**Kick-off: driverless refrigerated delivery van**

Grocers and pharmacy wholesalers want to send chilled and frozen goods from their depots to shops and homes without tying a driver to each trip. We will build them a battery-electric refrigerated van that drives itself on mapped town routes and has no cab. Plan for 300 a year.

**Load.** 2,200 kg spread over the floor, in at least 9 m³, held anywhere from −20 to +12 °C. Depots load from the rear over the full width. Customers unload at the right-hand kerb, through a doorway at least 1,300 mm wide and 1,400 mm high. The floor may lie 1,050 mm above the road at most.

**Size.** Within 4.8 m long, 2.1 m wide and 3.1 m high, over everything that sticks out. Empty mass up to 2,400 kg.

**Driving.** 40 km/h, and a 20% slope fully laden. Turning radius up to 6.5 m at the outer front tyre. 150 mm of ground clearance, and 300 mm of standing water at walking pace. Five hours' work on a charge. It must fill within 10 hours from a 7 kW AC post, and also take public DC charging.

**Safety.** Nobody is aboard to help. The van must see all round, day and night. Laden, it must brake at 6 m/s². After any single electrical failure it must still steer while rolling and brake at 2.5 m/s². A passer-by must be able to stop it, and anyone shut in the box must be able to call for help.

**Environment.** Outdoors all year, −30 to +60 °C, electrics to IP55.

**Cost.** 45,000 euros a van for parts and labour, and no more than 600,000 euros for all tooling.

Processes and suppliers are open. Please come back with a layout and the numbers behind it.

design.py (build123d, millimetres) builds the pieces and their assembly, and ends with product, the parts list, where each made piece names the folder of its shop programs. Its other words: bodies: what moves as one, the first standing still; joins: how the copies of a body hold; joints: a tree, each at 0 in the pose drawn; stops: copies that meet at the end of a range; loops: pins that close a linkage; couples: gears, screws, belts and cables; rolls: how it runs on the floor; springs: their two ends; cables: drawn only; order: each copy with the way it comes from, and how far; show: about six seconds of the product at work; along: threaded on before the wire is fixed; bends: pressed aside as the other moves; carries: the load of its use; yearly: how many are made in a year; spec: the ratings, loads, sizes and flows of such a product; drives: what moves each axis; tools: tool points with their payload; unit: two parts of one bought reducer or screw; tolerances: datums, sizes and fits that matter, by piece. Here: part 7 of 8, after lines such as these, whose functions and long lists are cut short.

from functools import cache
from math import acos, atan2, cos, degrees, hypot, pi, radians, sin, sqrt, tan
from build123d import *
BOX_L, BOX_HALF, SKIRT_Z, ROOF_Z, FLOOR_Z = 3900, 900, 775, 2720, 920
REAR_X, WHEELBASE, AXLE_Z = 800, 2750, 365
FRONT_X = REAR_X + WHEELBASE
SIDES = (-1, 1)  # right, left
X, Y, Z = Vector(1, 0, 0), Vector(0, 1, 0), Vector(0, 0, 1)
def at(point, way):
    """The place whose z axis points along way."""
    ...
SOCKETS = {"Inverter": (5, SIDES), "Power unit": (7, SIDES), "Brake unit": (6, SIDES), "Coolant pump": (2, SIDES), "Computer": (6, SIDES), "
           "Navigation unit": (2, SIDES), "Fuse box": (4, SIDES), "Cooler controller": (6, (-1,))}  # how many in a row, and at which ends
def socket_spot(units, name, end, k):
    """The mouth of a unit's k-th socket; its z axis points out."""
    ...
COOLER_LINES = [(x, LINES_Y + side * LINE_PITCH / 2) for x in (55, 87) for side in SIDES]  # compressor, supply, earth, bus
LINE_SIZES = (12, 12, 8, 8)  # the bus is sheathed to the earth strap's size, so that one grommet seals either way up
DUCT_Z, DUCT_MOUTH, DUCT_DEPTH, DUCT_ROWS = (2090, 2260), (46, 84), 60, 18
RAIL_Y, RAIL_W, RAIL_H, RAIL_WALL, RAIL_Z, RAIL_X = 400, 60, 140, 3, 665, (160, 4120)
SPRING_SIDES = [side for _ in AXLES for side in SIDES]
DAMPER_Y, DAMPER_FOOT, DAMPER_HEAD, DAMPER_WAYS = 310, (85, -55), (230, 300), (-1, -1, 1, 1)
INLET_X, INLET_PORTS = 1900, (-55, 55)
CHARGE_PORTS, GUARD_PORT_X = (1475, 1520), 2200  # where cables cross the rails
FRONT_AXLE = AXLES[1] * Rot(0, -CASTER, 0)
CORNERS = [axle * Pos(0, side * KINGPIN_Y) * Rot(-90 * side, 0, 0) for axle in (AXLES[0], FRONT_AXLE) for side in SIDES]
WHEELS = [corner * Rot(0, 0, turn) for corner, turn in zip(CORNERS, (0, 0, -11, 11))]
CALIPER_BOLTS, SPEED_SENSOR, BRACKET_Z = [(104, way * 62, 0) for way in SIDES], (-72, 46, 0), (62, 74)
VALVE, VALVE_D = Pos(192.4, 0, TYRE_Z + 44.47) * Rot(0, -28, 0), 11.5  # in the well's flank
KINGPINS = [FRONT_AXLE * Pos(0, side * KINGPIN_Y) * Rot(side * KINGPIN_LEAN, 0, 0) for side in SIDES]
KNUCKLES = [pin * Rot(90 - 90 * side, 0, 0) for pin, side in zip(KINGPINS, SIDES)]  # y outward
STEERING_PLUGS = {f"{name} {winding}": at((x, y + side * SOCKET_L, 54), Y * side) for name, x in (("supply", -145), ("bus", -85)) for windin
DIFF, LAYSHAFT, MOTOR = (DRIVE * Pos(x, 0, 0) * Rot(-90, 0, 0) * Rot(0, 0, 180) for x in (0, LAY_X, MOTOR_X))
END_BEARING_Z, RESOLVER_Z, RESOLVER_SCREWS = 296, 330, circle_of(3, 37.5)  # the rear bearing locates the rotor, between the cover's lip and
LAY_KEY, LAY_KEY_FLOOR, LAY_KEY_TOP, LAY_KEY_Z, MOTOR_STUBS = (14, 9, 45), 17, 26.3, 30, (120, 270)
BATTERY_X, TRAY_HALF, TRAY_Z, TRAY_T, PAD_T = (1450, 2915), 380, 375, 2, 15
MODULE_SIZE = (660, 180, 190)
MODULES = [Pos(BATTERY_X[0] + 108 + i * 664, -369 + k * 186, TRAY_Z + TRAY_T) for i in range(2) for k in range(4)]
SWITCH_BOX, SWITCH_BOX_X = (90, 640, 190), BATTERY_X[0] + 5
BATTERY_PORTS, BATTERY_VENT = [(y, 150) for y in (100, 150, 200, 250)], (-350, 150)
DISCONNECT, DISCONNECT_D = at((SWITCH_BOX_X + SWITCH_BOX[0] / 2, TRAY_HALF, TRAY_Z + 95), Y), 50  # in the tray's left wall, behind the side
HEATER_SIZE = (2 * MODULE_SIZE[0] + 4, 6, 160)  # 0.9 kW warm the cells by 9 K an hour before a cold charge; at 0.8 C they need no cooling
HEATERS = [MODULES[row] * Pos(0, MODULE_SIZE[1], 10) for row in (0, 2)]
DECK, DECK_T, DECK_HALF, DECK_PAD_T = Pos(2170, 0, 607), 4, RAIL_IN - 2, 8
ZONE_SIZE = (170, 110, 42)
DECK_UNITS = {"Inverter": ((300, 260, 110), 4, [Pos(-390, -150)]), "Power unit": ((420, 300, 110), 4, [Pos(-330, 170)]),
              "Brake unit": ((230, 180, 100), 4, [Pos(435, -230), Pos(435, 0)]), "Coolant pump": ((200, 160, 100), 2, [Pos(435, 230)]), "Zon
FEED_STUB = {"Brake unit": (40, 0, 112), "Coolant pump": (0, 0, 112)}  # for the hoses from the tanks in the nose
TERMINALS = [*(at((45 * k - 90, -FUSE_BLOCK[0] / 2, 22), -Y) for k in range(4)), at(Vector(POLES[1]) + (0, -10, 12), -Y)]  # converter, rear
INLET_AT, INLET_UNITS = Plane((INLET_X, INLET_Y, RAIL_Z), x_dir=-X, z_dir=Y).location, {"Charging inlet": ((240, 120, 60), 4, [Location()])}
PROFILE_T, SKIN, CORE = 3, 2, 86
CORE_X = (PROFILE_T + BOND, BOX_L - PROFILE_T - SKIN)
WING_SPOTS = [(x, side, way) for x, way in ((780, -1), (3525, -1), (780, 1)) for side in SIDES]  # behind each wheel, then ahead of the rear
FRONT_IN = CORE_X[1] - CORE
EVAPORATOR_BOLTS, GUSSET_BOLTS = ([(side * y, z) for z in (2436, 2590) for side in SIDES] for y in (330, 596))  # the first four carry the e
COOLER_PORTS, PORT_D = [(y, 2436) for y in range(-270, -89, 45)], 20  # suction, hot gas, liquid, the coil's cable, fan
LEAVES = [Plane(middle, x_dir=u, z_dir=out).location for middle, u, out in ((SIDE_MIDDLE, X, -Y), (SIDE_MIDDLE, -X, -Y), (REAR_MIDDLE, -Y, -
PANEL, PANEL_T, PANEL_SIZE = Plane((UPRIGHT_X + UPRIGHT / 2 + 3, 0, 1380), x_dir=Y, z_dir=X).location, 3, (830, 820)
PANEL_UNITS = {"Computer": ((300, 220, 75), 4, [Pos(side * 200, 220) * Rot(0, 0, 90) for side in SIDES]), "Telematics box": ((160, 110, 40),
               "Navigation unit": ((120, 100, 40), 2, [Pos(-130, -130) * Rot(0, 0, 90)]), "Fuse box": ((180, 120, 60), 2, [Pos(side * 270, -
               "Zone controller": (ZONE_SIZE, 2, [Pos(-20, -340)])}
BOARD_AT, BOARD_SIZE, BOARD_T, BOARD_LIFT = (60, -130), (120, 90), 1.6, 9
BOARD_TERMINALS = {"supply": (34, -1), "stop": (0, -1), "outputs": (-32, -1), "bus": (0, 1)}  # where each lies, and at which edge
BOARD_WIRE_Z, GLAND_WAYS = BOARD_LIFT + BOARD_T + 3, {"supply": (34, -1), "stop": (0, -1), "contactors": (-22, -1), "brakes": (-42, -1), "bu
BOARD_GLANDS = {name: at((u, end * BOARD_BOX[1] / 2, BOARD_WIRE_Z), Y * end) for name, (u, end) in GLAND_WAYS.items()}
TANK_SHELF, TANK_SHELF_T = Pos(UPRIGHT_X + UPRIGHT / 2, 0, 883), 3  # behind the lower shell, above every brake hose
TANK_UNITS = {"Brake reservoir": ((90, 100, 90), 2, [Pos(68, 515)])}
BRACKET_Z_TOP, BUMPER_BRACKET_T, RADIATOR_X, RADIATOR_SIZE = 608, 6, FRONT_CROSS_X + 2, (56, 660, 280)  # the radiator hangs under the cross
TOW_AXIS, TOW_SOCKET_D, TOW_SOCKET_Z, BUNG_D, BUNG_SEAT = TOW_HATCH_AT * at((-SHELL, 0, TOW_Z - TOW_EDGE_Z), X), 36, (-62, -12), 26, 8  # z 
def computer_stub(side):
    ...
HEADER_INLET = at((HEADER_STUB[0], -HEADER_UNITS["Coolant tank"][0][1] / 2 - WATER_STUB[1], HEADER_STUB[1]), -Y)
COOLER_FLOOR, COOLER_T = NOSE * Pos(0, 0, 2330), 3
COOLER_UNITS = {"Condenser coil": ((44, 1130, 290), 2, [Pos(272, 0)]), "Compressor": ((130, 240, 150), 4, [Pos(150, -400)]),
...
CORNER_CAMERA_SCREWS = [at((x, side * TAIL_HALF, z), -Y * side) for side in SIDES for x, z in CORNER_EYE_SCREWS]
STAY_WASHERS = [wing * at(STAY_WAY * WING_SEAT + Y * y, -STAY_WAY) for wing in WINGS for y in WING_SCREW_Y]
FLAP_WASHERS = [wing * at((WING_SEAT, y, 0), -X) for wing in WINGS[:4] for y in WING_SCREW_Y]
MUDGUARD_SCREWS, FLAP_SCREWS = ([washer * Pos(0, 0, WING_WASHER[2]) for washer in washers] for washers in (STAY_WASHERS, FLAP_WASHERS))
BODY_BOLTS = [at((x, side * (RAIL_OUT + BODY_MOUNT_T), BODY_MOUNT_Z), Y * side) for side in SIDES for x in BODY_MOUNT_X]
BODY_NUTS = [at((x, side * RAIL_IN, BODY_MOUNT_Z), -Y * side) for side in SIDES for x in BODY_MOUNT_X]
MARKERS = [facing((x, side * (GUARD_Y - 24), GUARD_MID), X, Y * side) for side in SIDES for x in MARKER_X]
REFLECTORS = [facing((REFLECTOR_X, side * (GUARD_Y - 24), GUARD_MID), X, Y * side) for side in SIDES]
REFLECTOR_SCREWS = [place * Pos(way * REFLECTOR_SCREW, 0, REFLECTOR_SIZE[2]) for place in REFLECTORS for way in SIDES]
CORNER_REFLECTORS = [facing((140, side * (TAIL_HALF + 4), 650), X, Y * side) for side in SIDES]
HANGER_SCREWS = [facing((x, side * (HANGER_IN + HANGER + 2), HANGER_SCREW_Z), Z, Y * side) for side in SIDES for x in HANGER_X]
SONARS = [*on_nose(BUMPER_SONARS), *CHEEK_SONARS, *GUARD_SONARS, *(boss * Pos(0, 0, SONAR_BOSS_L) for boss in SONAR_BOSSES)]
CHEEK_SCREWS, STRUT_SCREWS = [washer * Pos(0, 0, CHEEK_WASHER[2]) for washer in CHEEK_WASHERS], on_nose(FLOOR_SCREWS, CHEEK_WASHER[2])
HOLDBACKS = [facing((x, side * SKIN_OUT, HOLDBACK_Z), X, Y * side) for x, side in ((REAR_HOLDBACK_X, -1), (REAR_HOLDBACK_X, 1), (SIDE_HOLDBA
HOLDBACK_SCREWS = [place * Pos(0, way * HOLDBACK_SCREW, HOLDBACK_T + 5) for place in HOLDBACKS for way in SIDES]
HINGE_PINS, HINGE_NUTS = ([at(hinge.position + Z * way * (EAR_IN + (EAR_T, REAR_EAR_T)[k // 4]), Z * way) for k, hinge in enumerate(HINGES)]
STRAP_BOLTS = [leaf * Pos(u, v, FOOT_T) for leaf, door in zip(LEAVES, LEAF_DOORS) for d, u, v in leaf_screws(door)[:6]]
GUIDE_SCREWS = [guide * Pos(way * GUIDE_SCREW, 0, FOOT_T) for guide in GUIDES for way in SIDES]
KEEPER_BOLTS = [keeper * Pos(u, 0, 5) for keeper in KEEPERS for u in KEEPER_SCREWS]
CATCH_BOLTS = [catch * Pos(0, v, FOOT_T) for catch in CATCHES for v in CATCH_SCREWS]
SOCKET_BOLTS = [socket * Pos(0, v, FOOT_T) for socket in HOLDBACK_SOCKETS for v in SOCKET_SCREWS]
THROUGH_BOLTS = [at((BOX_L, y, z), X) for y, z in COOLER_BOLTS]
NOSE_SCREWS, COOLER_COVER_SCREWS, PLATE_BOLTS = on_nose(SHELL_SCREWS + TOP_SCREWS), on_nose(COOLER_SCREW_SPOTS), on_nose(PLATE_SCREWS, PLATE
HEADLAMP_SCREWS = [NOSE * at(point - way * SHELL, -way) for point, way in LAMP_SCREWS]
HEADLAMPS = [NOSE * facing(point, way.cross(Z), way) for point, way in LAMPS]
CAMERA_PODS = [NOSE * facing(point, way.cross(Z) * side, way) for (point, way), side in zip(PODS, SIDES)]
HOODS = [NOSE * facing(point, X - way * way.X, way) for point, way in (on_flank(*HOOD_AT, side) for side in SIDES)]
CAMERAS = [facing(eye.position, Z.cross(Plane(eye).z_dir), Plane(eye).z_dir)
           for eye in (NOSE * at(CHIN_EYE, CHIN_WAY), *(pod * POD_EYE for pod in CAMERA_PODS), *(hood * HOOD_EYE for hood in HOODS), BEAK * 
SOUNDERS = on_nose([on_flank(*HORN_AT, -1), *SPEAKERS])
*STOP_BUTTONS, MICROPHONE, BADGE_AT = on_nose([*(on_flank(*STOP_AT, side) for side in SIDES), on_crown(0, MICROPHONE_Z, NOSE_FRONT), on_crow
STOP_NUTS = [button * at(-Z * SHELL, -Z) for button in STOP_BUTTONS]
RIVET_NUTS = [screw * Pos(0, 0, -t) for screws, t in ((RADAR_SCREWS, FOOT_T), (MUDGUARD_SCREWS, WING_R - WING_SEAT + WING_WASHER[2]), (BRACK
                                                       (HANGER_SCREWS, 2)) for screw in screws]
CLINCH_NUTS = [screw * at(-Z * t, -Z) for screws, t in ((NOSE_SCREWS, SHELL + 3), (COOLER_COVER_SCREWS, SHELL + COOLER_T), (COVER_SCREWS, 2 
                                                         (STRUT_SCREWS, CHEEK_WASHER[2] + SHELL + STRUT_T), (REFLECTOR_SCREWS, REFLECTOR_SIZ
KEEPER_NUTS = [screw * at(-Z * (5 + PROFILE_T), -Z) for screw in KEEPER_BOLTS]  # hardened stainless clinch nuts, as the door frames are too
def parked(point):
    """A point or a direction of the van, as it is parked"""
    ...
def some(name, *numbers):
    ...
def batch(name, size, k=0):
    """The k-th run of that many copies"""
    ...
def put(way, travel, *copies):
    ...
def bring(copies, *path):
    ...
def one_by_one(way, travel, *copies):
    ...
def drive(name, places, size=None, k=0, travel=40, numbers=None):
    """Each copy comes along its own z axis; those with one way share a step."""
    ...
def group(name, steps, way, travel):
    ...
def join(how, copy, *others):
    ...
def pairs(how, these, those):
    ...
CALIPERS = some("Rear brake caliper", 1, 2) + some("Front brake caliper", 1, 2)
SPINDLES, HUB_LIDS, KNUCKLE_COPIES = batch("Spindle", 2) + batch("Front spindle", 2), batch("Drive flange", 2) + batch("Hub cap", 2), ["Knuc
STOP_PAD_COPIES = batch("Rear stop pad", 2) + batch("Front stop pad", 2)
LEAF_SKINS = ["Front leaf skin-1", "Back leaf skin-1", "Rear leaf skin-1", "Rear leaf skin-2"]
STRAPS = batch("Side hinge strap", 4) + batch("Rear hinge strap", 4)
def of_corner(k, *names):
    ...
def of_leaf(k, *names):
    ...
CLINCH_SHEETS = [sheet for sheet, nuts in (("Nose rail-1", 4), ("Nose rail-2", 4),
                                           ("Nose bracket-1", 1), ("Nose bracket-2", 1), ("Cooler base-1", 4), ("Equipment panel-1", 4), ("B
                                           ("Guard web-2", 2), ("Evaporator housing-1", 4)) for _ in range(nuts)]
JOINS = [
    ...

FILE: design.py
    *join("press", "Sensor bracket-1", batch("Bracket grommet", 6)), *join("press", "Cooler base-1", batch("Cooler grommet", 4), "Wall sleeve-1", batch("Narrow wall sleeve", 4)),
    *join("press", "Front skin-1", "Drain sleeve-1", batch("Port seal", 2), batch("Duct grommet", 2)),
    *join("weld", "Cooler base-1", batch("Cooler gusset", 2), "Cooler rib-1", "Fan shelf-1"), *join("weld", "Cooler rib-1", batch("Cooler gusset", 2)),
    *pairs("glue", ["Condenser coil-1", *batch("Condenser fan", 2), "Cooler base-1", "Front skin-1"], ["Coil seal-1", *batch("Fan collar", 2), "Cable pad-1", "Cooler cover seal-1"]),
    *join("weld", "Evaporator housing-1", batch("Evaporator side", 2), "Drain spigot-1"),
    *join("weld", "Axle beam-1", batch("Axle eye", 2), batch("Rack bracket", 2), batch("Spring seat", 4, 1), some("Damper lug", 3, 4)),
    *(j for k in range(2) for j in join("weld", f"Axle tube-{k + 1}", of_corner(k, "Axle flange", "Spindle", "Damper lug"), batch("Spring seat", 2, k))),
    *(j for k in range(4) for j in join("weld", f"Spring pad-{k + 1}", batch("Spring seat", 2, k))), *pairs("weld", SPINDLES, batch("Caliper bracket", 2)), *pairs("weld", batch("Damper lug", 4), batch("Damper pin", 4)),
    *pairs("press", batch("Drive flange", 2) * 2, batch("Half shaft", 2) + batch("Core plug", 2)), *pairs("weld", batch("Wheel rim", 4), batch("Wheel disc", 4)), *pairs("press", batch("Wheel rim", 4) * 2, batch("Tyre", 4) + batch("Tyre valve", 4)),
    *(j for k in range(4) for j in join("press", f"Hub-{k + 1}", of_corner(k, "Hub seal", "Inner hub bearing cup", "Outer hub bearing cup"), batch("Wheel stud", 6, k))),
    *(j for k in range(2) for j in join("press", KNUCKLE_COPIES[k], batch("Kingpin bush", 2, k), batch("Kingpin cap", 2, k), f"Outer ball joint-{k + 1}")),
    *join("press", "Rack housing-1", batch("Rack bush", 2), "Pinion bearing outer-1"), *join("press", "Steering pinion-1", "Pinion bearing inner-1"), *pairs("press", batch("Rack bellows", 2), batch("Rack bush", 2)),
    *join("press", "Right gear case-1", batch("Case dowel", 2), "Differential bearing cup-1", "Layshaft bearing outer-1", "Shaft seal-1"),
    *join("press", "Left gear case-1", "Differential bearing cup-2", "Layshaft bearing outer-2", "Shaft bearing outer-1", some("Shaft seal", 2, 3)),
    *join("glue", "Left gear case-1", "Right gear case-1", "Traction motor stator-1"), *join("glue", "Motor cover-1", "Traction motor stator-1"),  # flange sealant, which parts again
    # The same flange sealant shuts the hubs, the axle tubes and the rack's housing, which lie under the wading depth.
    *pairs("glue", [*batch("Hub", 4), "Right gear case-1", "Left gear case-1", "Rack housing-1"], [*HUB_LIDS, *batch("Axle flange", 2), "Steering gearmotor-1"]),
    *join("press", "Differential case-1", batch("Differential bearing cone", 2)), *join("press", "Layshaft-1", "Layshaft gear-1", batch("Layshaft bearing inner", 2)),
    *join("press", "Rotor shaft-1", "Traction motor rotor-1", "Shaft bearing inner-1", "Motor bearing inner-1"), *join("press", "Motor cover-1", "Motor bearing outer-1"),
    *join("weld", "Battery tray-1", "Battery back wall-1", "Battery front wall-1", batch("Battery rib", 4), batch("Flange plate", 8)), *join("glue", "Battery tray-1", batch("Battery module", 8), "Battery switch box-1"),
    *join("glue", "Battery back wall-1", "Battery switch box-1"), *join("snap", "Battery back wall-1", "Battery vent-1"), *join("clamp", "Terminal fuse block-1", "Auxiliary battery-1"),
    *join("glue", "Battery lid-1", "Battery tray-1", "Battery back wall-1", "Battery front wall-1", "Lid insulator-1"), *join("glue", "Cooler cover-1", "Cooler badge-1"),
    *join("snap", "Battery tray-1", "Service disconnect-1"), *pairs("glue", some("Battery module", 1, 3), batch("Battery heater", 2)),
    *(j for k in range(2) for j in [*join("weld", f"Runner-{k + 1}", batch("Bearer", 8), batch("Body mount", 3, k)), *pairs("weld", some("Bearer", 4, 6), batch("Guard hanger", 2, k)),
                                    *pairs("weld", some("Bearer", 4, 6), batch("Guard brace", 2, k)), *pairs("weld", batch("Guard hanger", 2, k), batch("Guard brace", 2, k)),
                                    *pairs("weld", some("Bearer", 4, 6), batch("Hanger sleeve", 2, k)),
                                    *join("glue", f"Guard web-{k + 1}", batch("Side marker", 2, k))]),
    *(j for k in range(4) for j in join("weld", f"Guard bar-{k + 1}", batch("Guard hanger", 2, k // 2), batch("Guard end", 2, k // 2), batch("Sonar plate", 2, k // 2), f"Guard web-{k // 2 + 1}")),
    *join("weld", "Bearer-8", batch("Cheek tab", 2)),
    *pairs("snap", ["Bumper-1"] * 4 + batch("Bumper cheek", 2) + batch("Sonar plate", 4) + batch("Sonar boss", 2), batch("Ultrasonic sensor", 12)),
    *join("glue", "Floor skin-1", batch("Bearer", 8), FLOOR := [*batch("Floor joist", 6), *batch("Floor sill", 2), *batch("Floor core", 6), "Rear floor core-1"]), *join("glue", "Floor deck-1", FLOOR, "Tread plate-1"),
    *join("glue", "Floor deck-1", FLOOR_EDGES := batch("Side floor edge", 2) + batch("End floor edge", 2)), *join("glue", "Side floor edge-1", some("Wall post", 1, 3, 4), "Right wall core-1", "Corner core-1"),
    *join("glue", "Side floor edge-2", "Wall post-2", "Left wall core-1"), *join("glue", "End floor edge-2", "Right front core-1", "Front wall core-1"),
    *join("glue", "Left skin-1", "Wall post-2", batch("Left wall core", 2), batch("Floor sill", 2), "Bottom rail-2", "Side top rail-2", "Front corner profile-2", "Rear corner post-2", "Rear holdback plate-2"),
    *join("glue", "Left lining-1", "Wall post-2", batch("Left wall core", 2), "Alarm button-1"),
    *join("glue", "Right skin-1", RIGHT_WALL := [*some("Wall post", 3, 4), *batch("Right wall core", 2), "Corner core-1", "Side lintel-1"], "Wall post-1", batch("Floor sill", 2), "Bottom rail-1", "Side top rail-1",
          "Front corner profile-1", "Rear corner post-1", "Rear holdback plate-1", "Side holdback plate-1", "Drip rail-1", batch("Side jamb", 2), "Side door head-1", "Side door sill-1"),
    *join("glue", "Right lining-1", RIGHT_WALL[:4], "Side lintel-1", "Wall post-1"), *join("glue", "Rear lintel-1", batch("Wall post", 2), "Rear soffit-1", "Lintel facing-1", "Rear door head-1"),
    *pairs("glue", [*some("Wall post", 3, 4), "Side lintel-1"], [*batch("Side reveal", 2), "Side soffit-1"]),
    *join("glue", "Rear door sill-1", "Floor sill-1", "Floor deck-1", "Bearer-1"), *pairs("glue", batch("Rear corner post", 2), batch("Wall post", 2)),
    *join("glue", "Front skin-1", FRONT_WALL := ["Right front core-1", "Front wall core-1", "Front wall strip-1", "Lower cooler beam-1", "Upper cooler beam-1"], "Floor sill-2", batch("Front corner profile", 2), "End top rail-2",
          batch("Nose bracket", 2), batch("Mast tie", 2)),
    *join("glue", "Front lining-1", FRONT_WALL, "Air probe-1"),
    *join("glue", "Ceiling-1", batch("Wall post", 4), "Side lintel-1", "Rear lintel-1", "Upper cooler beam-1", batch("Roof core", 2), "Cargo camera-1", "Cargo lamp-1", batch("Door sensor", 2)),
    *join("glue", "Roof skin-1", batch("Roof core", 2), batch("Side top rail", 2), batch("End top rail", 2), batch("Antenna dome", 2), "Roof fairing-1"),
    *pairs("glue", batch("Side top rail", 2), batch("Corner cap", 2)), *join("glue", "End top rail-1", "Rear visor-1"), *pairs("glue", batch("Front corner profile", 2), batch("Nose rail", 2)),
    *(j for k in range(2) for j in [*join("weld", f"Side jamb-{2 - k}", "Side door head-1", "Side door sill-1", batch("Side hinge base", 2, k)),
                                    *join("weld", f"Rear corner post-{k + 1}", "Rear door head-1", "Rear door sill-1", batch("Rear hinge ear", 4, k))]),
    *(j for k in range(4) for j in [*join("glue", LEAF_SKINS[k], of_leaf(k, "backing", "core", "gasket")), *join("glue", *of_leaf(k, "core", "liner", "backing")), *join("glue", *of_leaf(k, "liner", "seal")),
                                    *join("weld", f"Lock rod-{k + 1}", of_corner(k, "Lock lever", "Lever bracket"), batch("Lock cam", 2, k))]),
    *pairs("press", STRAPS, batch("Hinge bush", 8)),
    *join("glue", "Upper nose shell-1", "Sensor bezel-1", batch("Camera pod", 2), batch("Side hood", 2), "Speaker-1", batch("Stop button collar", 2)),
    *join("glue", "Lower nose shell-1", "Badge plinth-1", "Microphone-1", "Seam seal-1"),
    *join("glue", "Bumper-1", batch("Bumper cheek", 2), "Grille blank-1", "Bumper seal-1", "Plate camera housing-1", some("Speaker", 2, 3)),
    *pairs("glue", ["Upper nose shell-1", *batch("Camera pod", 2), *batch("Side hood", 2), "Plate camera housing-1", "Tail panel-1"], batch("Camera", 7)),
]


def clinch(*sheets):
    return drive("Clinch nut", CLINCH_NUTS, travel=10, numbers=[k + 1 for k, sheet in enumerate(CLINCH_SHEETS) if sheet in sheets])


def with_nuts(sheet, way, travel):
    return group(sheet.lower(), put(way, 10, sheet) + clinch(sheet), way, travel)


def spring_steps(k):
    return [*put(Z, 120, f"Leaf spring-{k + 1}"), *put(Z, 60, f"Spring clamp-{k + 1}"), *put(-Z, 220, batch("U-bolt", 2, k)), *drive("U-bolt nut", U_BOLT_NUTS, 4, k)]


def axle_fittings(k):
    """What is welded to an axle at one spring"""
    return [*one_by_one(Z, 80, batch("Spring seat", 2, k), f"Spring pad-{k + 1}"), *put(X * DAMPER_WAYS[k], 100, f"Damper lug-{k + 1}"), *put(-Y * SPRING_SIDES[k], 110, f"Damper pin-{k + 1}")]


def hub_steps(k):
    out = Y * SPRING_SIDES[k]
    hub = [*put(out, 10, f"Hub-{k + 1}"), *put(-out, 50, of_corner(k, "Inner hub bearing cup", "Inner hub bearing cone")), *put(-out, 20, f"Hub seal-{k + 1}"),
           *put(out, 50, of_corner(k, "Outer hub bearing cup", "Outer hub bearing cone")), *put(-out, 110, batch("Wheel stud", 6, k)), *one_by_one(-out, 40, of_corner(k, "Brake disc", "Tone ring")),
           *drive("Brake disc screw, thread lock", BRAKE_DISC_SCREWS, 6, k, 50)]
    cap = group(f"half shaft {k + 1}", one_by_one(out, 40, of_corner(k, "Half shaft", "Drive flange", "Core plug")), out, 920) if k < 2 else put(out, 40, HUB_LIDS[k])
    fittings = (drive("Caliper bolt, thread lock", CALIPER_SCREWS, 2, k) + drive("Wheel speed sensor", SPEED_SENSORS, 1, k) if k < 2 else
                drive("Front caliper screw, thread lock", FRONT_CALIPER_SCREWS, 2, k - 2, 50) + drive("Front wheel speed sensor", FRONT_SENSORS, 1, k - 2, 50))
    return [*group(f"hub {k + 1}", hub, out, 130), *one_by_one(out, 40, of_corner(k, "Tab washer", "Spindle nut")), *cap, *drive("Hub cap screw, thread lock", HUB_CAP_SCREWS, 6, k), *put(Plane(CORNERS[k]).x_dir, 100, CALIPERS[k]),
            *fittings]


def wheel_steps(k, out):
    """The tyre's beads are levered over the flange of the welded wheel; "opened" is the nearest word"""
    return group(f"wheel {k + 1}", [*one_by_one(out, 100, of_corner(k, "Wheel rim", "Wheel disc")), *put(-Plane(WHEELS[k] * VALVE).z_dir, 36, f"Tyre valve-{k + 1}"), {"put": of_corner(k, "Tyre"), "in_place": "opened"}], out, 260)


def rings(name, number, way, travel):
    return put(way, travel, f"{name} bearing inner-{number}", f"{name} bearing outer-{number}")


def leaf_steps(k):
    out = Plane(LEAVES[k]).z_dir
    rod = [*put(Z, 10, f"Lock rod-{k + 1}"), *put(Plane(LEAVES[k]).x_dir, 30, f"Lock lever-{k + 1}"), *one_by_one(out, 30, of_corner(k, "Lever bracket", "Lever screw, nylon patch lock")),
           *put(-Z, 80, f"Rod guide-{3 * k + 1}"), *put(Z, 820, f"Rod guide-{3 * k + 2}"),
           *put(Z, 80, f"Rod guide-{3 * k + 3}"), *put(-Z, 30, f"Lock cam-{2 * k + 1}"), *put(Z, 30, f"Lock cam-{2 * k + 2}")]
    steps = [*one_by_one(out, 120, of_leaf(k, "liner", "core", "backing"), LEAF_SKINS[k], of_leaf(k, "gasket")), *put(-out, 60, of_leaf(k, "seal")), *put(out, 40, STRAPS[2 * k:2 * k + 2]), *put(Z, 90, batch("Hinge bush", 2, k)),
             *drive("Strap screw, nylon patch lock", STRAP_BOLTS, 6, k), *put(out, 40, f"Catch base-{k + 1}"), *drive("Catch screw, nylon patch lock", CATCH_BOLTS, 2, k), *group(f"lock rod {k + 1}", rod, out, 60), *drive("Guide screw, nylon patch lock", GUIDE_SCREWS, 6, k),
             *one_by_one(out, 30, of_corner(k, "Catch latch", "Catch pivot, thread lock"), of_corner(k, "Door tab", "Tab screw, nylon patch lock") * (k < 2))]
    if k:
        steps += put(out, 30, f"Holdback socket-{k}") + drive("Socket screw, nylon patch lock", SOCKET_BOLTS, 2, k - 1)
    return [*group(f"leaf {k + 1}", steps, out, 160), *put(Z, 120, batch(f"{('Side', 'Rear')[k // 2]} hinge pin", 2, k % 2)), *drive("Hinge nut", HINGE_NUTS, 2, k), *put(-Z, 40, f"Cam keeper-{2 * k + 1}"), *put(Z, 40, f"Cam keeper-{2 * k + 2}"),
            *drive("Keeper screw, thread lock", KEEPER_BOLTS, 4, k)]


FRAME_STEPS = [
    *put(Z, 10, "Rail-1"), *put(Y, 50, batch("Crossmember", 5), "Front crossmember-1"), *put(Y, 50, "Rail-2"), *put(-X, 50, "Tail beam-1"), *put(-Z, 30, batch("Battery pad", 8), batch("Deck pad", 9), STOP_PAD_COPIES),
    *put(Y, 70, some("Upper damper pin", 1, 3)), *put(-Y, 70, some("Upper damper pin", 2, 4)),
    *put(-Y, 30, some("Spring hanger", 1, 3, 5, 7)), *put(Y, 30, some("Spring hanger", 2, 4, 6, 8)), *put(Y, 80, batch("Shackle sleeve", 4), batch("Crush tube", 6)),
    *put(-Y, 30, some("Mudguard stay", 1, 3, 5), "Corner plate-1"), *put(Y, 30, some("Mudguard stay", 2, 4, 6), "Corner plate-2", "Inlet bracket-1", "Battery shelf-1"), *put(Y, 30, batch("Inlet gusset", 2)),
    *put(-Z, 30, batch("Tail cheek", 2), batch("Tail hanger", 2)),
    *put(-X, 100, "Tail panel-1"),
    *put(X, 30, batch("Bumper stay", 2)), *put(X, 30, "Bumper beam-1"), *drive("Tow socket", [TOW_AXIS], travel=70), *put(X, 130, batch("Bumper bracket", 2)),
    *(step for strut in batch("Bumper strut", 2) for step in with_nuts(strut, -Z, 60)),
    *put(Z, 30, batch("Nose upright", 2)), *put(Z, 30, "Nose crossbar-1"), *put(X, 50, "Panel bar-1", "Tank shelf-1"), *put(Y, 30, "Header shelf-1"), *drive("Earth stud", EARTH_STUDS),
    *put(Y, 70, batch("Shackle bush", 4)), *drive("Rivet nut", RIVET_NUTS, FRAME_RIVETS := len(RIVET_NUTS) - len(HANGER_SCREWS), travel=20), *put(-Z, 20, batch("Bump stop nut", 4))]
ELECTRICS_STEPS = [
    *drive("Rail grommet", RAIL_GROMMETS, travel=70), *put(Y, 40, "Charging inlet-1"), *drive("Inlet screw, thread lock", INLET_SCREWS),
    *group("deck", [*put(Z, 10, "Power deck-1"), *put(Z, 200, [f"{name}-1" for name in DECK_UNITS], "Brake unit-2"), *drive("Deck screw, thread lock", DECK_SCREWS)], -Z, 200),
    *drive("Deck mounting screw, thread lock", DECK_MOUNTS), *put(Y, 220, "Auxiliary battery-1"), *put(Z, 22, "Terminal fuse block-1"), *put(X, 140, "Brake reservoir-1", "Coolant tank-1"),
    *drive("Shelf screw, thread lock", AUX_SCREWS + TANK_SCREWS + HEADER_SCREWS),
    *group("panel", [*put(X, 10, "Equipment panel-1"), *put(-X, 30, batch("Standoff", 4)), *clinch("Equipment panel-1"),
                     *put(X, 100, batch("Computer", 2), "Telematics box-1", "Navigation unit-1", batch("Fuse box", 2), "Zone controller-3", "Control board-1"), *drive("Panel screw, thread lock", PANEL_SCREWS),
                     *drive("Board screw, thread lock", BOARD_SCREWS), *group("board box", put(X, 10, "Board box-1") + drive("Board gland", GLANDS, travel=15), X, 60),
                     *one_by_one(X, 60, "Board gasket-1", "Board cover-1"), *drive("Board cover screw, thread lock", COVER_SCREWS)], X, 60),
    *drive("Panel mounting screw, thread lock", PANEL_MOUNTS), *put(Z, 40, "Sensor bracket-1"), *drive("Sensor bracket screw, thread lock", BRACKET_SCREWS), *drive("Bracket grommet", BRACKET_GROMMETS, travel=15),
    *put(X, 40, "Lidar-1", batch("Long-range camera", 2), "Front radar-1"), *drive("Sensor screw, thread lock", SENSOR_SCREWS), *drive("Radar screw, thread lock", RADAR_SCREWS), *put(-Z, 60, "Radiator-1"), *drive("Radiator bolt, thread lock", RADIATOR_BOLTS),
    *put(X, 40, "Lidar gasket-1", batch("Camera gasket", 2)), *drive("Corner reflector", CORNER_REFLECTORS),
    *put(-X, 50, batch("Tail lamp", 2), "Lidar-2", "Rear radar-1", "Camera-7", batch("Sonar boss", 2)), *put(-X, 50, some("Ultrasonic sensor", 11, 12)), *put(X, 60, "Zone controller-2"), *drive("Tail screw, thread lock", TAIL_SCREWS, travel=70),
    *drive("Corner camera", CORNER_CAMERAS), *drive("Corner camera screw, thread lock", CORNER_CAMERA_SCREWS)]
# Cups and outer rings are pressed into the open halves, and the rotor onto its shaft while the press can back the pinion; the case is shut last, on its dowels alone.
REAR_AXLE_STEPS = [
    *put(Y, 10, "Right gear case-1"), *put(Y, 30, batch("Case dowel", 2)), *one_by_one(Y, 130, "Differential shim-1", "Differential bearing cup-1", "Layshaft bearing outer-1"),
    *group("differential", [*put(Y, 10, "Differential case-1", batch("Differential side gear", 2)), *put(Y, 180, "Ring gear-1"), *drive("Ring gear screw, thread lock", RING_GEAR_SCREWS),
                            *(step for k in range(2) for step in put(Y * SIDES[k], 40, f"Differential bearing cone-{k + 1}"))], Y, 130),
    *group("layshaft", [*put(Y, 10, "Layshaft-1"), *put(Plane(LAYSHAFT).x_dir, 20, "Layshaft key-1"), *put(Y, 100, "Layshaft gear-1"),
                        *(step for k in range(2) for step in put(Y * SIDES[k], 40, f"Layshaft bearing inner-{k + 1}"))], Y, 200),
    *group("left case", [*put(Y, 10, "Left gear case-1"), *one_by_one(-Y, 130, "Differential shim-2", "Differential bearing cup-2", "Layshaft bearing outer-2"),
                         *group("rotor shaft", put(Y, 10, "Rotor shaft-1") + rings("Shaft", 1, Y, 320), -Y, 340), *put(Y, 260, "Shaft seal-3"), *put(Plane(MOTOR).x_dir, 20, "Rotor key-1"),
                         *put(Y, 260, "Traction motor rotor-1", "Traction motor stator-1"), *one_by_one(Y, 60, "Rotor spacer-1", "Motor cover-1"), *drive("Motor tie bolt, thread lock", MOTOR_BOLTS, travel=250), *rings("Motor", 1, Y, 50),
                         *one_by_one(Y, 30, "Resolver rotor-1", "Shaft end screw, thread lock-1", "Resolver-1"), *drive("Resolver screw, thread lock", RESOLVER_BOLTS)], Y, 130),
    *drive("Gear case screw, thread lock", GEAR_CASE_SCREWS, travel=360), *put(-Y, 40, "Shaft seal-1", "Breather-1", "Oil plug-1"), *put(Y, 40, "Shaft seal-2", "Oil plug-2"),
    *(step for k, side in enumerate(SIDES) for step in [
        *group(f"axle tube {k + 1}", [*one_by_one(Y * side, 130, of_corner(k, "Axle flange", "Axle tube", "Spindle", "Caliper bracket")), *axle_fittings(k)], Y * side, 40),
        *one_by_one(Y * side, 45, batch("Axle flange screw, thread lock", 12, k)), *hub_steps(k), *spring_steps(k)])]
FRONT_AXLE_STEPS = [
    *put(Z, 10, "Axle beam-1"), *put(-Y, 30, "Axle eye-1"), *put(Y, 30, "Axle eye-2"), *put(-AXLE_AHEAD, 30, batch("Rack bracket", 2)), *axle_fittings(2), *axle_fittings(3),
    *(step for k, side in enumerate(SIDES) for out in [Plane(KNUCKLES[k]).y_dir] for step in [
        *put(out, 60, batch("Thrust washer", 2, k)), *drive("Kingpin seal", THRUST_WASHERS, 2, k, 10),
        *group(f"knuckle {k + 1}", [*one_by_one(Y * side, 130, KNUCKLE_COPIES[k], SPINDLES[k + 2]), *drive("Spindle screw, thread lock", SPINDLE_SCREWS, 4, k), *drive("Kingpin bush", KINGPIN_BUSHES, 2, k, 50)], out, 120),
        *put(Plane(KINGPINS[k]).z_dir, 190, f"Kingpin-{k + 1}"), *drive("Kingpin set screw, thread lock", KINGPIN_SCREWS, 1, k), *drive("Kingpin cap", KINGPIN_CAPS, 2, k, 20)]),
    *group("steering gear", [*put(AXLE_UP, 10, "Rack housing-1"), *drive("Rack bush", RACK_BUSHES), *rings("Pinion", 1, AXLE_UP, 70), *put(Y, 430, "Rack-1"), *put(AXLE_UP, 70, "Steering pinion-1"),
                             *put(AXLE_AHEAD, 20, "Pinion key-1"), *put(AXLE_UP, 60, "Steering gearmotor-1", "Steering gearmotor output-1"), *drive("Steering motor screw, thread lock", STEERING_MOTOR_SCREWS),
                             *(step for k, side in enumerate(SIDES) for step in put(Y * side, 120, of_corner(k, "Tie rod", "Inner ball joint", "Outer ball joint", "Rack bellows")))], -AXLE_UP, 200),
    *drive("Rack housing bolt, thread lock", RACK_SCREWS), *drive("Ball joint nut", BALL_NUTS), *(step for k in (2, 3) for step in hub_steps(k) + spring_steps(k))]

RUNNING_GEAR_STEPS = [
    *put(-Z, 30, batch("Bump stop", 4)), *group("rear axle", REAR_AXLE_STEPS, -Z, 300), *group("front axle", FRONT_AXLE_STEPS, -Z, 300),
    *put(-Y, 20, some("Shackle", 1, 3, 5, 7)), *put(Y, 20, some("Shackle", 2, 4, 6, 8)), *drive("Spring bolt", SPRING_BOLTS, travel=120), *drive("Spring nut", SPRING_NUTS),
    *(step for k, side in enumerate(SPRING_SIDES) for step in put(-Y * side, 75, of_corner(k, "Damper body", "Damper rod"), batch("Damper bush", 2, k))),
    *drive("Damper washer", DAMPER_WASHERS), *drive("Damper nut", DAMPER_NUTS),
    *group("battery", [*put(Z, 10, "Battery tray-1"), *put(-Z, 30, batch("Battery rib", 4), batch("Flange plate", 8)), *put(Z, 250, "Battery back wall-1", "Battery front wall-1"),
                       *put(-X, 30, "Battery vent-1"), *bring(["Battery switch box-1"], X * 60, Z * 250), *put(Z, 250, batch("Battery module", 8)), *put(Z, 250, batch("Battery heater", 2)), *put(Y, 60, "Service disconnect-1"),
                       *group("battery lid", one_by_one(-Z, 20, "Battery lid-1", "Lid insulator-1"), Z, 20)], -Z, 260),
    *drive("Battery bolt, thread lock", BATTERY_SCREWS), *(step for k, (x, side, way) in enumerate(WING_SPOTS) for step in put(-X * way, 40, f"Mudguard-{k + 1}")),
    *drive("Mudguard washer", STAY_WASHERS + FLAP_WASHERS, travel=10), *drive("Mudguard screw, thread lock", MUDGUARD_SCREWS),
    *put(-X, 15, batch("Mud flap", 4)), *put(-X, 15, batch("Flap strip", 4)), *drive("Flap screw, thread lock", FLAP_SCREWS),
    *(step for k, side in enumerate(SPRING_SIDES) for step in wheel_steps(k, Y * side)),
    *drive("Wheel nut", WHEEL_NUTS)]
SUBFRAME_STEPS = [
    *put(Z, 10, "Runner-1"), *put(Z, 30, batch("Bearer", 8)), *put(-Z, 30, "Runner-2", batch("Guard hanger", 4), batch("Cheek tab", 2)),
    *drive("Rivet nut", RIVET_NUTS, travel=20, numbers=range(FRAME_RIVETS + 1, len(RIVET_NUTS) + 1)), *put(-Z, 400, batch("Hanger sleeve", 4)), *put(X, 40, batch("Guard brace", 4)),
    *(step for k, side in enumerate(SIDES) for step in [*put(Y * side, 40, batch("Body mount", 3, k), batch("Guard bar", 2, k)), *with_nuts(f"Guard web-{k + 1}", Y * side, 40),
                                                        *one_by_one(Y * side, 40, batch("Guard end", 2, k), batch("Sonar plate", 2, k))])]
BOX_STEPS = [
    *group("subframe", SUBFRAME_STEPS, Z, 450), *drive("Body bolt", BODY_BOLTS, travel=100), *drive("Body nut", BODY_NUTS, travel=28), *drive("Side marker", MARKERS), *drive("Ultrasonic sensor", SONARS, numbers=range(7, 11)),
    *drive("Hanger screw, thread lock", HANGER_SCREWS), *drive("Side reflector", REFLECTORS), *drive("Reflector screw, nylon patch lock", REFLECTOR_SCREWS),
    *put(Z, 30, "Floor skin-1"), *put(Z, 100, FLOOR[:8]), *put(Z, 100, FLOOR[8:]), *one_by_one(Z, 30, "Floor deck-1", "Tread plate-1", FLOOR_EDGES), *put(Z, 30, batch("Wall post", 4)),
    *one_by_one(Y, 100, batch("Left wall core", 2)), *one_by_one(-Y, 100, batch("Right wall core", 2), "Corner core-1", "Side lintel-1", "Side soffit-1", batch("Side reveal", 2)), *one_by_one(-X, 100, FRONT_WALL),
    *put(-Y, 30, "Left lining-1"), *put(Y, 30, "Right lining-1"), *put(-X, 100, "Rear lintel-1"), *put(-Z, 30, "Rear soffit-1"), *put(X, 30, "Lintel facing-1"), *put(-X, 30, "Front lining-1"), *one_by_one(Z, 100, "Ceiling-1", batch("Roof core", 2)),
    *put(Y, 30, "Left skin-1"), *put(-Y, 30, "Right skin-1"), *put(X, 15, "Front skin-1"), *put(Z, 30, "Roof skin-1"),
    *group("rear frame", [*put(Z, 10, "Rear corner post-1"), *put(Y, 20, "Rear door head-1", "Rear door sill-1"), *put(Y, 20, "Rear corner post-2"), *put(-X, 50, batch("Rear hinge ear", 8)),
                          *drive("Keeper nut", KEEPER_NUTS, 8, 1, 10)], -X, 100),
    *(step for k, side in enumerate(SIDES) for step in put(X + Y * side, 20, f"Front corner profile-{k + 1}") + put(Y * side, 20, f"Bottom rail-{k + 1}")),
    *one_by_one(Z, 80, batch("Side top rail", 2), batch("End top rail", 2), "Rear visor-1"), *put(Z, 80, batch("Corner cap", 2), batch("Antenna dome", 2), "Roof fairing-1"),
    *group("side frame", [*put(Z, 10, "Side jamb-1"), *put(X, 20, "Side door head-1", "Side door sill-1"), *put(X, 20, "Side jamb-2"), *put(-Y, 20, batch("Side hinge base", 4)),
                          *drive("Keeper nut", KEEPER_NUTS, 8, 0, 10)], -Y, 30),
    *put(-Y, 30, "Drip rail-1", "Side holdback plate-1"), *drive("Rear holdback plate", HOLDBACKS, 2), *drive("Holdback", HOLDBACKS), *drive("Holdback screw, thread lock", HOLDBACK_SCREWS),
    *put(-Z, 200, "Cargo camera-1", "Cargo lamp-1", batch("Door sensor", 2)), *put(-Y, 40, "Alarm button-1")]
COOLER_STEPS = [
    *group("condenser", [*put(X, 10, "Cooler base-1"), *put(X, 60, batch("Cooler gusset", 2), "Fan shelf-1"), *put(Z, 60, "Cooler rib-1"), *clinch("Cooler base-1"), *drive("Cooler grommet", COOLER_GROMMETS),
                         *put(-Z, 20, "Cable pad-1"), *one_by_one(Z, 80, batch("Condenser fan", 2), batch("Fan collar", 2)), *drive("Fan screw, thread lock", FAN_SCREWS)], X, 30),
    *drive("Cooler bolt", THROUGH_BOLTS, travel=120),
    {"group": "evaporator", "steps": [*put(Z, 10, "Evaporator housing-1"), *clinch("Evaporator housing-1"), *put(Z, 240, batch("Evaporator side", 2)), *put(-PAN_UP, 20, "Drain spigot-1"),
                                      *one_by_one(Z, 220, "Evaporator coil-1", "Evaporator lid-1"), *put(-X, 30, "Evaporator fan-1"), *drive("Evaporator screw, thread lock", EVAPORATOR_SCREWS)]},
    *bring(["@evaporator"], -X * 40, -Z * 300, -X * BOX_L),
    *(step for k, (y, z) in enumerate(EVAPORATOR_BOLTS) for step in bring([f"Cooler nut-{k + 1}"], -X * 50, Z * (2530 - z), Y * y / 2, -Z * 400, -X * BOX_L)),
    *(step for copies in (batch("Cooler washer", 4), batch("Cooler nut", 4, 1), ["Air probe-1"]) for step in bring(copies, -X * 30, -Z * 400, -X * BOX_L)),
    *put(X, 100, "Wall sleeve-1", batch("Narrow wall sleeve", 4), "Drain sleeve-1", batch("Port seal", 2), batch("Duct grommet", 2)), *put(Z, 320, [f"{name}-1" for name in COOLER_UNITS]), *drive("Cooler unit screw, thread lock", COOLER_UNIT_SCREWS),
    *put(X, 340, "Coil seal-1", "Cooler cover seal-1"), *put(X, 340, "Cooler cover-1"), *drive("Cooler cover screw, nylon patch lock", COOLER_COVER_SCREWS), *put(X, 20, "Cooler badge-1")]
NOSE_STEPS = [
    *put(X, 120, batch("Mast tie", 2)), *drive("Mast tie screw, thread lock", TIE_SCREWS),
    *(step for sheet in batch("Nose rail", 2) + batch("Nose bracket", 2) for step in with_nuts(sheet, X, 40)),
    *group("bumper", [*put(X, 10, "Bumper-1"), *put(-X, 30, "Grille blank-1"), *put(Y, 20, "Bumper cheek-1"), *put(-Y, 20, "Bumper cheek-2"), *put(X + Z, 30, "Plate camera housing-1", "Bumper seal-1"),
                      *drive("Camera", CAMERAS, numbers=[6]), *drive("Ultrasonic sensor", SONARS, 6), *drive("Speaker", SOUNDERS, numbers=[2, 3]),
                      *(step for k, lamp in enumerate(HEADLAMPS) for step in put(Plane(lamp).z_dir, 40, f"Headlamp-{k + 1}", batch("Headlamp ring", 2, k))), *drive("Headlamp screw, nylon patch lock", HEADLAMP_SCREWS)], X, 520),
    *put(X, 20, "Plate holder-1"), *drive("Plate screw, nylon patch lock", PLATE_BOLTS), *drive("Bumper washer", CHEEK_SCREWS + STRUT_SCREWS),
    *drive("Cheek screw, nylon patch lock", CHEEK_SCREWS), *drive("Strut screw, nylon patch lock", STRUT_SCREWS),
    *group("tow cover", one_by_one(-Plane(TOW_AXIS).z_dir, 20, "Tow eye cover-1", "Tow bung-1"), Plane(TOW_AXIS).z_dir, 50),
    *group("lower nose", [*put(X, 10, "Lower nose shell-1"), *drive("Microphone", [MICROPHONE]), *drive("Badge plinth", [BADGE_AT]), *put(Z, 20, "Seam seal-1")], X, 340),
    *group("upper nose", [*put(X, 10, "Upper nose shell-1"), *put(X, 20, "Sensor bezel-1"), *drive("Camera pod", CAMERA_PODS), *drive("Side hood", HOODS), *drive("Camera", CAMERAS, 5),
                          *drive("Speaker", SOUNDERS, 1), *drive("Emergency stop button", STOP_BUTTONS, travel=60), *drive("Stop button nut", STOP_NUTS, travel=60),
                          *drive("Stop button collar", STOP_BUTTONS)], X, 340),
    *drive("Nose screw, nylon patch lock", NOSE_SCREWS)]


# ---------------------------------------------------------------- cables, hoses and pipes but for the cooler's
ORANGE, LOOM, EARTH, HOSE, PIPE = "#e0641a plastic", "#161616 plastic", "#5a3a1e plastic", "black rubber", "copper"
LANE_Z, LOW_Z, HIGH_Z, RISER_X = 745, 727, 764, 3989  # three levels between crossmembers and bearers; behind the nose
OVER_Z = 800  # over the runners
DROP_X, DROP_Z, AXLE_CLIP = 3900, 560, (FRONT_X + 20, 440)  # the front axle's cables and hoses leave the frame near its springs' front eyes, and lie in a long bight from there to clips over the beam
BIGHT_X, BIGHT_R = 1296, 74  # the motor's hoses lie in bights across the van, which give the rear axle its whole travel


def cable(d, finish, *way, bend=6):
    """way: a plug (a place whose z axis points out), corners, the name of each body that it passes onto, and a plug. It starts on the frame, and bends at so many diameters where there is room."""
    runs = [["frame"]]
    for item in way:
        if isinstance(item, str):
            runs.append([item])
        elif isinstance(item, Location):
            runs[-1] += [lead(item, d), item.position] if item is way[-1] else [item.position, lead(item, d)]
        else:
            runs[-1].append(Vector(item))
    through = []
    for body, *points in (run for run in runs if run[1:]):
        points = [p for k, p in enumerate(points) if k in (0, len(points) - 1) or 1 < (p - points[k - 1]).get_angle(points[k + 1] - p) < 179]
        legs = [b - a for a, b in zip(points, points[1:])]
        turns = [0, *(radians(u.get_angle(v)) for u, v in zip(legs, legs[1:])), 0]
        room = [(leg.length - 1) / (tan(a / 2) + tan(b / 2) + 1e-9) for leg, a, b in zip(legs, turns, turns[1:])]
        spots = [(points[0], legs[0])]
        for k, (corner, turn) in enumerate(zip(points[1:-1], turns[1:])):
            u, v, t = legs[k].normalized(), legs[k + 1].normalized(), min(bend * d, room[k], room[k + 1]) * tan(turn / 2)
            spots += [(corner - u * t, u), *[(corner + (v - u).normalized() * t * tan(turn / 4), u + v)] * (turn > 0.9), (corner + v * t, v)]
        through += [[body, parked(point), parked(heading.normalized())] for point, heading in [*spots, (points[-1], legs[-1])]]
    return {"d": d, "finish": finish, "through": through}


def lead(plug, d):
    """Where a cable may first turn after its plug"""
    return (plug * Pos(0, 0, 4.5 * d)).position


def link(d, a, b, x):
    """From plug to plug by way of a plane across the van"""
    return cable(d, LOOM, a, *[(x, lead(plug, d).Y, lead(plug, d).Z) for plug in (a, b)], b)


def jumper(d, a, b):
    """Between two plugs that face each other"""
    return cable(d, LOOM, a.position, *[(plug * Pos(0, 0, 2 * d)).position for plug in (a, b)], b.position)


def sockets(plate, units, name, end, copy=0):
    return [mounted(plate, units, name)[copy] * socket_spot(units, name, end, k) for k in range(SOCKETS[name][0])]


def back(place, depth):
    return place * at(-Z * depth, -Z)


def climb(plug, x, z=LANE_Z, y=None):
    """From a socket on the deck up to a lane that is reached at x"""
    start = plug.position
    return [plug, (start.X + 0.36 * (x - start.X), start.Y, start.Z), (x, start.Y if y is None else y, z)]


def rise(y, z, plug):
    """From a lane up into the nose"""
    return [(RISER_X, y, z), (RISER_X, y, 880), (RISER_X, plug.position.Y, 1030), plug]


def through_duct(k):
    """The k-th of the cooler's cables, from the nose up behind the front skin to below the cooler's floor; the two thick ones take the wider way."""
    (x, y), row = COOLER_LINES[k], DUCT_ROWS * (1 if k < 2 else -1)
    deep, low, high = CORE_X[1] - DUCT_DEPTH + (8 if k < 2 else 23), DUCT_Z[0] - row, DUCT_Z[1] + row
    return [(BOX_L + x, y, 1950), (BOX_L + x, y, low), (deep, y, low), (deep, y, high), (BOX_L + x, y, high)]


def plugs(plate, units, name, copy=0):
    return {end: sockets(plate, units, name, end, copy) for end in SIDES}


INVERTER, POWER, PUMP = (plugs(DECK, DECK_UNITS, name) for name in ("Inverter", "Power unit", "Coolant pump"))
REAR_BRAKE, FRONT_BRAKE = (plugs(DECK, DECK_UNITS, "Brake unit", k) for k in range(2))
TELEMATICS, NAVIGATION = (plugs(PANEL, PANEL_UNITS, name) for name in ("Telematics box", "Navigation unit"))
COMPUTERS, (LEFT_FUSES, RIGHT_FUSES) = ([plugs(PANEL, PANEL_UNITS, name, k) for k in range(2)] for name in ("Computer", "Fuse box"))
CONTROLLER = sockets(COOLER_FLOOR, COOLER_UNITS, "Cooler controller", -1)  # condenser fans, compressor, evaporator fan, coil, bus, supply
STEERING, POSTS = {name: STEERING_GEAR * plug for name, plug in STEERING_PLUGS.items()}, [FUSE_BLOCK_AT * terminal for terminal in TERMINALS]
DECK_PINS, TAIL_PINS, NOSE_PINS = ([zone * Pos(20 * i - 60, 20 * k - 20, ZONE_SIZE[2]) for i in range(7) for k in range(3)] for zone in ZONES)
BOARD_PLUGS = {name: BOARD * at((u, end * BOARD_SIZE[1] / 2, BOARD_WIRE_Z), Y * end) for name, (u, end) in BOARD_TERMINALS.items()}
BOARD_PLUGS.update(brakes=Pos(0, -3.5, 0) * BOARD_PLUGS["outputs"], contactors=Pos(0, 3.5, 0) * BOARD_PLUGS["outputs"])
LUGS = [{way: at((stud * Pos(0, 0, 6)).position + Z * way * 10, Z * way) for way in SIDES} for stud in EARTH_STUDS]
PORTS = [at((BATTERY_X[0] - 15, y, TRAY_Z + TRAY_T + z), -X) for y, z in BATTERY_PORTS]
WATER = [MOTOR * at((-120, 0, z), -X) for z in MOTOR_STUBS]
RADIATOR_STUBS = [at((RADIATOR_X - RADIATOR_SIZE[0] / 2 - 24, side * 290, BRACKET_Z_TOP - BUMPER_BRACKET_T - 40), -X) for side in SIDES]
COLD_PLATES = [{side: computer * computer_stub(-side) for side in SIDES} for computer in mounted(PANEL, PANEL_UNITS, "Computer")]
COIL = [at((FRONT_IN - SKIN + COIL_X + COIL_SIZE[0] / 2, y, z), X) for y, z in COOLER_PORTS]
COMPRESSOR, DRIER, CONDENSER = (mounted(COOLER_FLOOR, COOLER_UNITS, name)[0] for name in ("Compressor", "Receiver drier", "Condenser coil"))


def to_board(name, straight=48):
    """Through its gland to its terminal on the control board"""
    gland = BOARD * BOARD_GLANDS[name]
    return [(gland * Pos(0, 0, straight)).position, (gland * Pos(0, 0, -13)).position, (BOARD_PLUGS[name] * Pos(0, 0, 7)).position, BOARD_PLUGS[name].position]


def to_axle(y, z, x=DROP_X):
    """From a lane, or from z, down to the front axle and back over its beam"""
    clip, high = AXLE_CLIP
    return [(x, y, z), (x, y, DROP_Z), "front axle", (clip + 90, y, high - 10), (clip, y, high), (clip - 130, y, high)]


def to_motor(stub):
    """A hose's bight: down from its lane, across the van from the right, and back into a stub of the motor"""
    corner = (stub * Pos(0, 0, (BIGHT_X - stub.position.X) / Plane(stub).z_dir.X)).position
    return [*((BIGHT_X, corner.Y - 2 * BIGHT_R, z) for z in (LANE_Z, corner.Z + BIGHT_R)), "rear axle", corner - Y * BIGHT_R, corner, stub]


def to_steering(name, y, z=LANE_Z, x=DROP_X):
    return [*to_axle(y, z, x), (STEERING[name].position.X, y, STEERING[name].position.Z), STEERING[name]]


def battery_links():
    """The eight modules in series, in four rows of two; both ends go to the switch box, one by way of the service disconnect."""
    pole = lambda row, column, end: (MODULES[4 * column + row] * Pos((30, MODULE_SIZE[0] - 30)[end], MODULE_SIZE[1] / 2, MODULE_SIZE[2] - 5)).position
    links = [*((pole(row, 0, 1), pole(row, 1, 0)) for row in range(4)), *((pole(row, end, end), pole(row + 1, end, end)) for row, end in ((0, 1), (1, 0), (2, 1)))]
    for a, b in links:
        rim = (b - a).normalized() * 10
        yield cable(9, ORANGE, a + rim, b - rim)
    a, b, barrel = pole(0, 0, 0), pole(3, 0, 0), DISCONNECT.position - Y * 30
    yield cable(9, ORANGE, a - X * 10, (SWITCH_BOX_X + SWITCH_BOX[0], a.Y, a.Z))
    yield cable(9, ORANGE, b + Y * 10, (b.X, barrel.Y, b.Z), (barrel.X, barrel.Y, b.Z), barrel + Z * (DISCONNECT_D / 2 - 2))
    yield cable(9, ORANGE, barrel - Y * 15, (barrel.X, SWITCH_BOX[1] / 2, barrel.Z))
    for heater in HEATERS:
        a = (heater * Pos(0, HEATER_SIZE[1] / 2, 120)).position
        yield cable(5, ORANGE, a, (SWITCH_BOX_X + SWITCH_BOX[0], a.Y, a.Z))


def power_cables():
    for port, plug, d in zip(PORTS[1:], POWER[-1][2:5], (8, 16, 16)):  # interlock and CAN, plus, minus
        _, y, z = port.position
        yield cable(d, ORANGE, *climb(plug, 1450), (1320, y, LANE_Z), (1320, y, z), port)
    for k in range(2):
        a, b, x = POWER[-1][k], INVERTER[-1][4 - k], 1540 - 30 * k
        yield cable(14, ORANGE, a, (x, a.position.Y, a.position.Z), (x, b.position.Y, b.position.Z), b)
        port, plug, x, y = INLET_AT * at((INLET_PORTS[1 - k], 0, 0), -Z), POWER[-1][5 + k], CHARGE_PORTS[k], (580, 530)[k]  # AC, DC
        yield cable((12, 22)[k], ORANGE, port.position, (port.position.X, y, RAIL_Z), (x, y, RAIL_Z), (x, plug.position.Y, RAIL_Z), plug.position, bend=3.5)
    for k, plug in enumerate(INVERTER[-1][:3]):  # phases
        gland = MOTOR * at((30 - 30 * k, 135, 205), Y)
        yield cable(14, ORANGE, *climb(plug, 1450), *[(lead(gland, 14).X, y, LANE_Z) for y in (plug.position.Y, -70)], "rear axle", gland)
    yield cable(6, LOOM, at((1680, -60, 718), Z), (1680, -60, HIGH_Z), (1270, -60, HIGH_Z), (1270, 305, HIGH_Z), (1270, 305, 660), "rear axle", (1190, 363, MOTOR.position.Z), MOTOR * Pos(0, 0, RESOLVER_Z + 8))
    yield cable(6, EARTH, LUGS[0][-1], "rear axle", (1350, 70, 520), (1285, 150, 490), (1215, 195, 558), MOTOR * at((-101, 0, 195), -X))
    duct = through_duct(0)
    x, y, _ = duct[0]
    yield cable(LINE_SIZES[0], LOOM, *climb(POWER[1][5], 2230, y=325), (4012, 325, LANE_Z), (4012, 325, 850), (4012, -470, 850), (x, y, 1000), *duct, (x, y, 2455), (4050, y, 2455), COMPRESSOR * at((0, -120, 125), -Y), bend=4.5)
    duct = through_duct(2)
    x, y, _ = duct[0]
    yield cable(LINE_SIZES[2], EARTH, LUGS[2][1], (x, y, 1930), *duct[1:], (x, y, 2390), (4050, y, 2390), COMPRESSOR * at((0, -120, 60), -Y), bend=4.5)


def low_voltage():
    (x0, x1, x2, x3, x4), high = (post.position.X for post in POSTS), POSTS[0].position.Z
    yield cable(16, LOOM, *climb(POWER[1][0], 2230, y=45), (x0, 45, high), POSTS[0])
    yield cable(8, EARTH, POSTS[4], (x4, 560, POSTS[4].position.Z), (x4, 480, high), (x4, 100, high), (2680, 100, 750), (LUGS[1][1].position.X, 100, 750), LUGS[1][1])
    lug, bond = LUGS[3][-1], STEERING_GEAR * at((0, 0, 70), Z)
    yield cable(6, EARTH, lug, (lug.position.X, lug.position.Y, 630), (3990, lug.position.Y, 630), *to_axle(lug.position.Y, 630)[:-1], (bond.position.X, 0, 470), bond)
    # the battery's channel
    plug = REAR_BRAKE[-1][5]
    yield cable(14, LOOM, POSTS[1], (x1, plug.position.Y, high), (x1, plug.position.Y, plug.position.Z), plug)
    yield cable(14, LOOM, POSTS[3], (x3, -170, high), (2680, -170, LANE_Z), *to_steering("supply A", -170))
    y = RIGHT_FUSES[-1][3].position.Y
    yield cable(16, LOOM, POSTS[2], (x2, y, high), (2660, y, LANE_Z), (RISER_X, y, LANE_Z), RIGHT_FUSES[-1][3])
    pin = DECK_PINS[15]
    yield cable(10, LOOM, pin, (pin.position.X, pin.position.Y, LANE_Z), *rise(pin.position.Y, LANE_Z, RIGHT_FUSES[-1][2]))
    # the converter's channel
    yield cable(14, LOOM, *climb(POWER[1][1], 2230, 740, 85), (2330, 85, 740), FRONT_BRAKE[-1][5])
    yield cable(16, LOOM, *climb(POWER[1][2], 2230, y=125), *rise(125, LANE_Z, LEFT_FUSES[-1][3]))
    yield cable(14, LOOM, *rise(170, LANE_Z, LEFT_FUSES[-1][2])[:0:-1], *to_steering("supply B", 170, 680))
    yield cable(6, LOOM, *climb(PUMP[1][0], 2890), *rise(195, LANE_Z, LEFT_FUSES[-1][1]))


def coolant_hoses():
    """One loop, which also runs while the van is charged: pump, power unit, inverter, motor, radiator, both computers, header tank."""
    (outlet, inlet), (right, left) = POWER[1][3:5], COLD_PLATES
    yield cable(18, HOSE, *climb(PUMP[-1][0], 2320, 740), *climb(inlet, 2220, 740)[::-1])
    z = outlet.position.Z
    yield cable(18, HOSE, outlet.position, (2205, outlet.position.Y, z - 10), (2205, INVERTER[1][2].position.Y, z - 10), INVERTER[1][2])
    yield cable(18, HOSE, INVERTER[1][3], (2027, 0, LANE_Z), *to_motor(WATER[0]))
    yield cable(18, HOSE, RADIATOR_STUBS[1], (3840, 350, LANE_Z), (BIGHT_X, 350, LANE_Z), *to_motor(WATER[1]))
    x, _, z = right[-1].position
    yield cable(18, HOSE, RADIATOR_STUBS[0].position, (3945, -290, RADIATOR_STUBS[0].position.Z), (3945, -328, 700), (3945, -328, 820), (4010, -440, 940), (x, -440, 1080), (x, -440, z), right[-1].position)
    yield cable(18, HOSE, right[1].position, left[-1].position)
    yield cable(18, HOSE, left[1].position, (HEADER * HEADER_INLET).position)
    stub, (x, y, _) = mounted(DECK, DECK_UNITS, "Coolant pump")[0] * Pos(FEED_STUB["Coolant pump"]), HEADER.position
    yield cable(18, HOSE, stub.position, (stub.position.X, stub.position.Y, OVER_Z), (stub.position.X, 450, OVER_Z), (stub.position.X, 560, 748), (3860, 560, 748), (4010, 620, 748), (4010, 620, 1200), (x, y, 1500), back(HEADER, 0))


def feed_hoses():
    """From the reservoir in the nose, outside the left rail, to the two brake units"""
    reservoir = mounted(TANK_SHELF, TANK_UNITS, "Brake reservoir")[0]
    for copy, x, lane, outlet in ((0, 2668, 505, reservoir * Pos(0, -10)), (1, 2645, 525, reservoir * Pos(0, 10))):
        stub, end = mounted(DECK, DECK_UNITS, "Brake unit")[copy] * Pos(FEED_STUB["Brake unit"]), outlet.position
        yield cable(10, HOSE, stub, (stub.position.X, stub.position.Y, OVER_Z), (x, stub.position.Y + 120, OVER_Z), (x, 445, OVER_Z), (x, lane, 748), (3860, lane, 748), (end.X, end.Y, 748), back(outlet, 0))


def brake_lines():
    for k, side in enumerate(SIDES):
        rear, front, knuckle = CORNERS[k], CORNERS[k + 2], f"{('right', 'left')[k]} knuckle"
        union, motor = at((145, -side * 45, BRACKET_Z[1]), -Z), rear * at((122, 0, -10), -Z)
        for n, (d, finish, z, ends) in enumerate(((8, HOSE, 410, [(945, side * 690, 410), rear * union]), (6, LOOM, 390, [motor]))):
            y = -330 + 12 * (2 * k + n)
            over = [(960, y, z), (790 - 14 * n, -180, 553), (790 - 14 * n, 180, 553), (880, 300, z)] if side > 0 else [(880, y, z)]
            yield cable(d, finish, *climb(REAR_BRAKE[-1][2 * k + n], 2320, LOW_Z, y), (1350, y, LOW_Z), (1350, y + 10, 640), "rear axle", (1150, y + 10, z), *over, (880, side * 590, z), *ends)
        yield cable(5, LOOM, "rear axle", rear * at((135, -side * 18, -10), -Z), (935, side * 660, 440), (REAR_X + SPEED_SENSOR[0], side * 660, 440), SPEED_SENSORS[k] * Pos(0, 0, 18))
        on_axle, over_pin = lambda x, y, z: (FRONT_AXLE * Pos(x, side * y, z)).position, lambda y, z: (KINGPINS[k] * Pos(0, side * y, z)).position
        for n, (d, finish, z, high, ends) in enumerate(((8, HOSE, 47, 123, [on_axle(90, 718, 120), front * union]),
                                                        (5, LOOM, 33, 109, [on_axle(-40, 745, 118), on_axle(-70, 672, 112), FRONT_SENSORS[k] * Pos(0, 0, 18)]))):
            plug, x, y = FRONT_BRAKE[1][(1 + n, 5 - n)[k]], 3005 + 14 * n, 247 - 12 * n
            yield cable(d, finish, *climb(plug, 2890, LOW_Z), (x, plug.position.Y, LOW_Z), (x, side * y, LOW_Z), *to_axle(side * y, LOW_Z, DROP_X - 30)[:-1], on_axle(-78, y, 72 - 12 * n), on_axle(-78, 330, z), on_axle(-78, 470, z),
                        on_axle(0, 520, high), on_axle(0, 570, high), knuckle, over_pin(-20, high), over_pin(28, high), *ends)
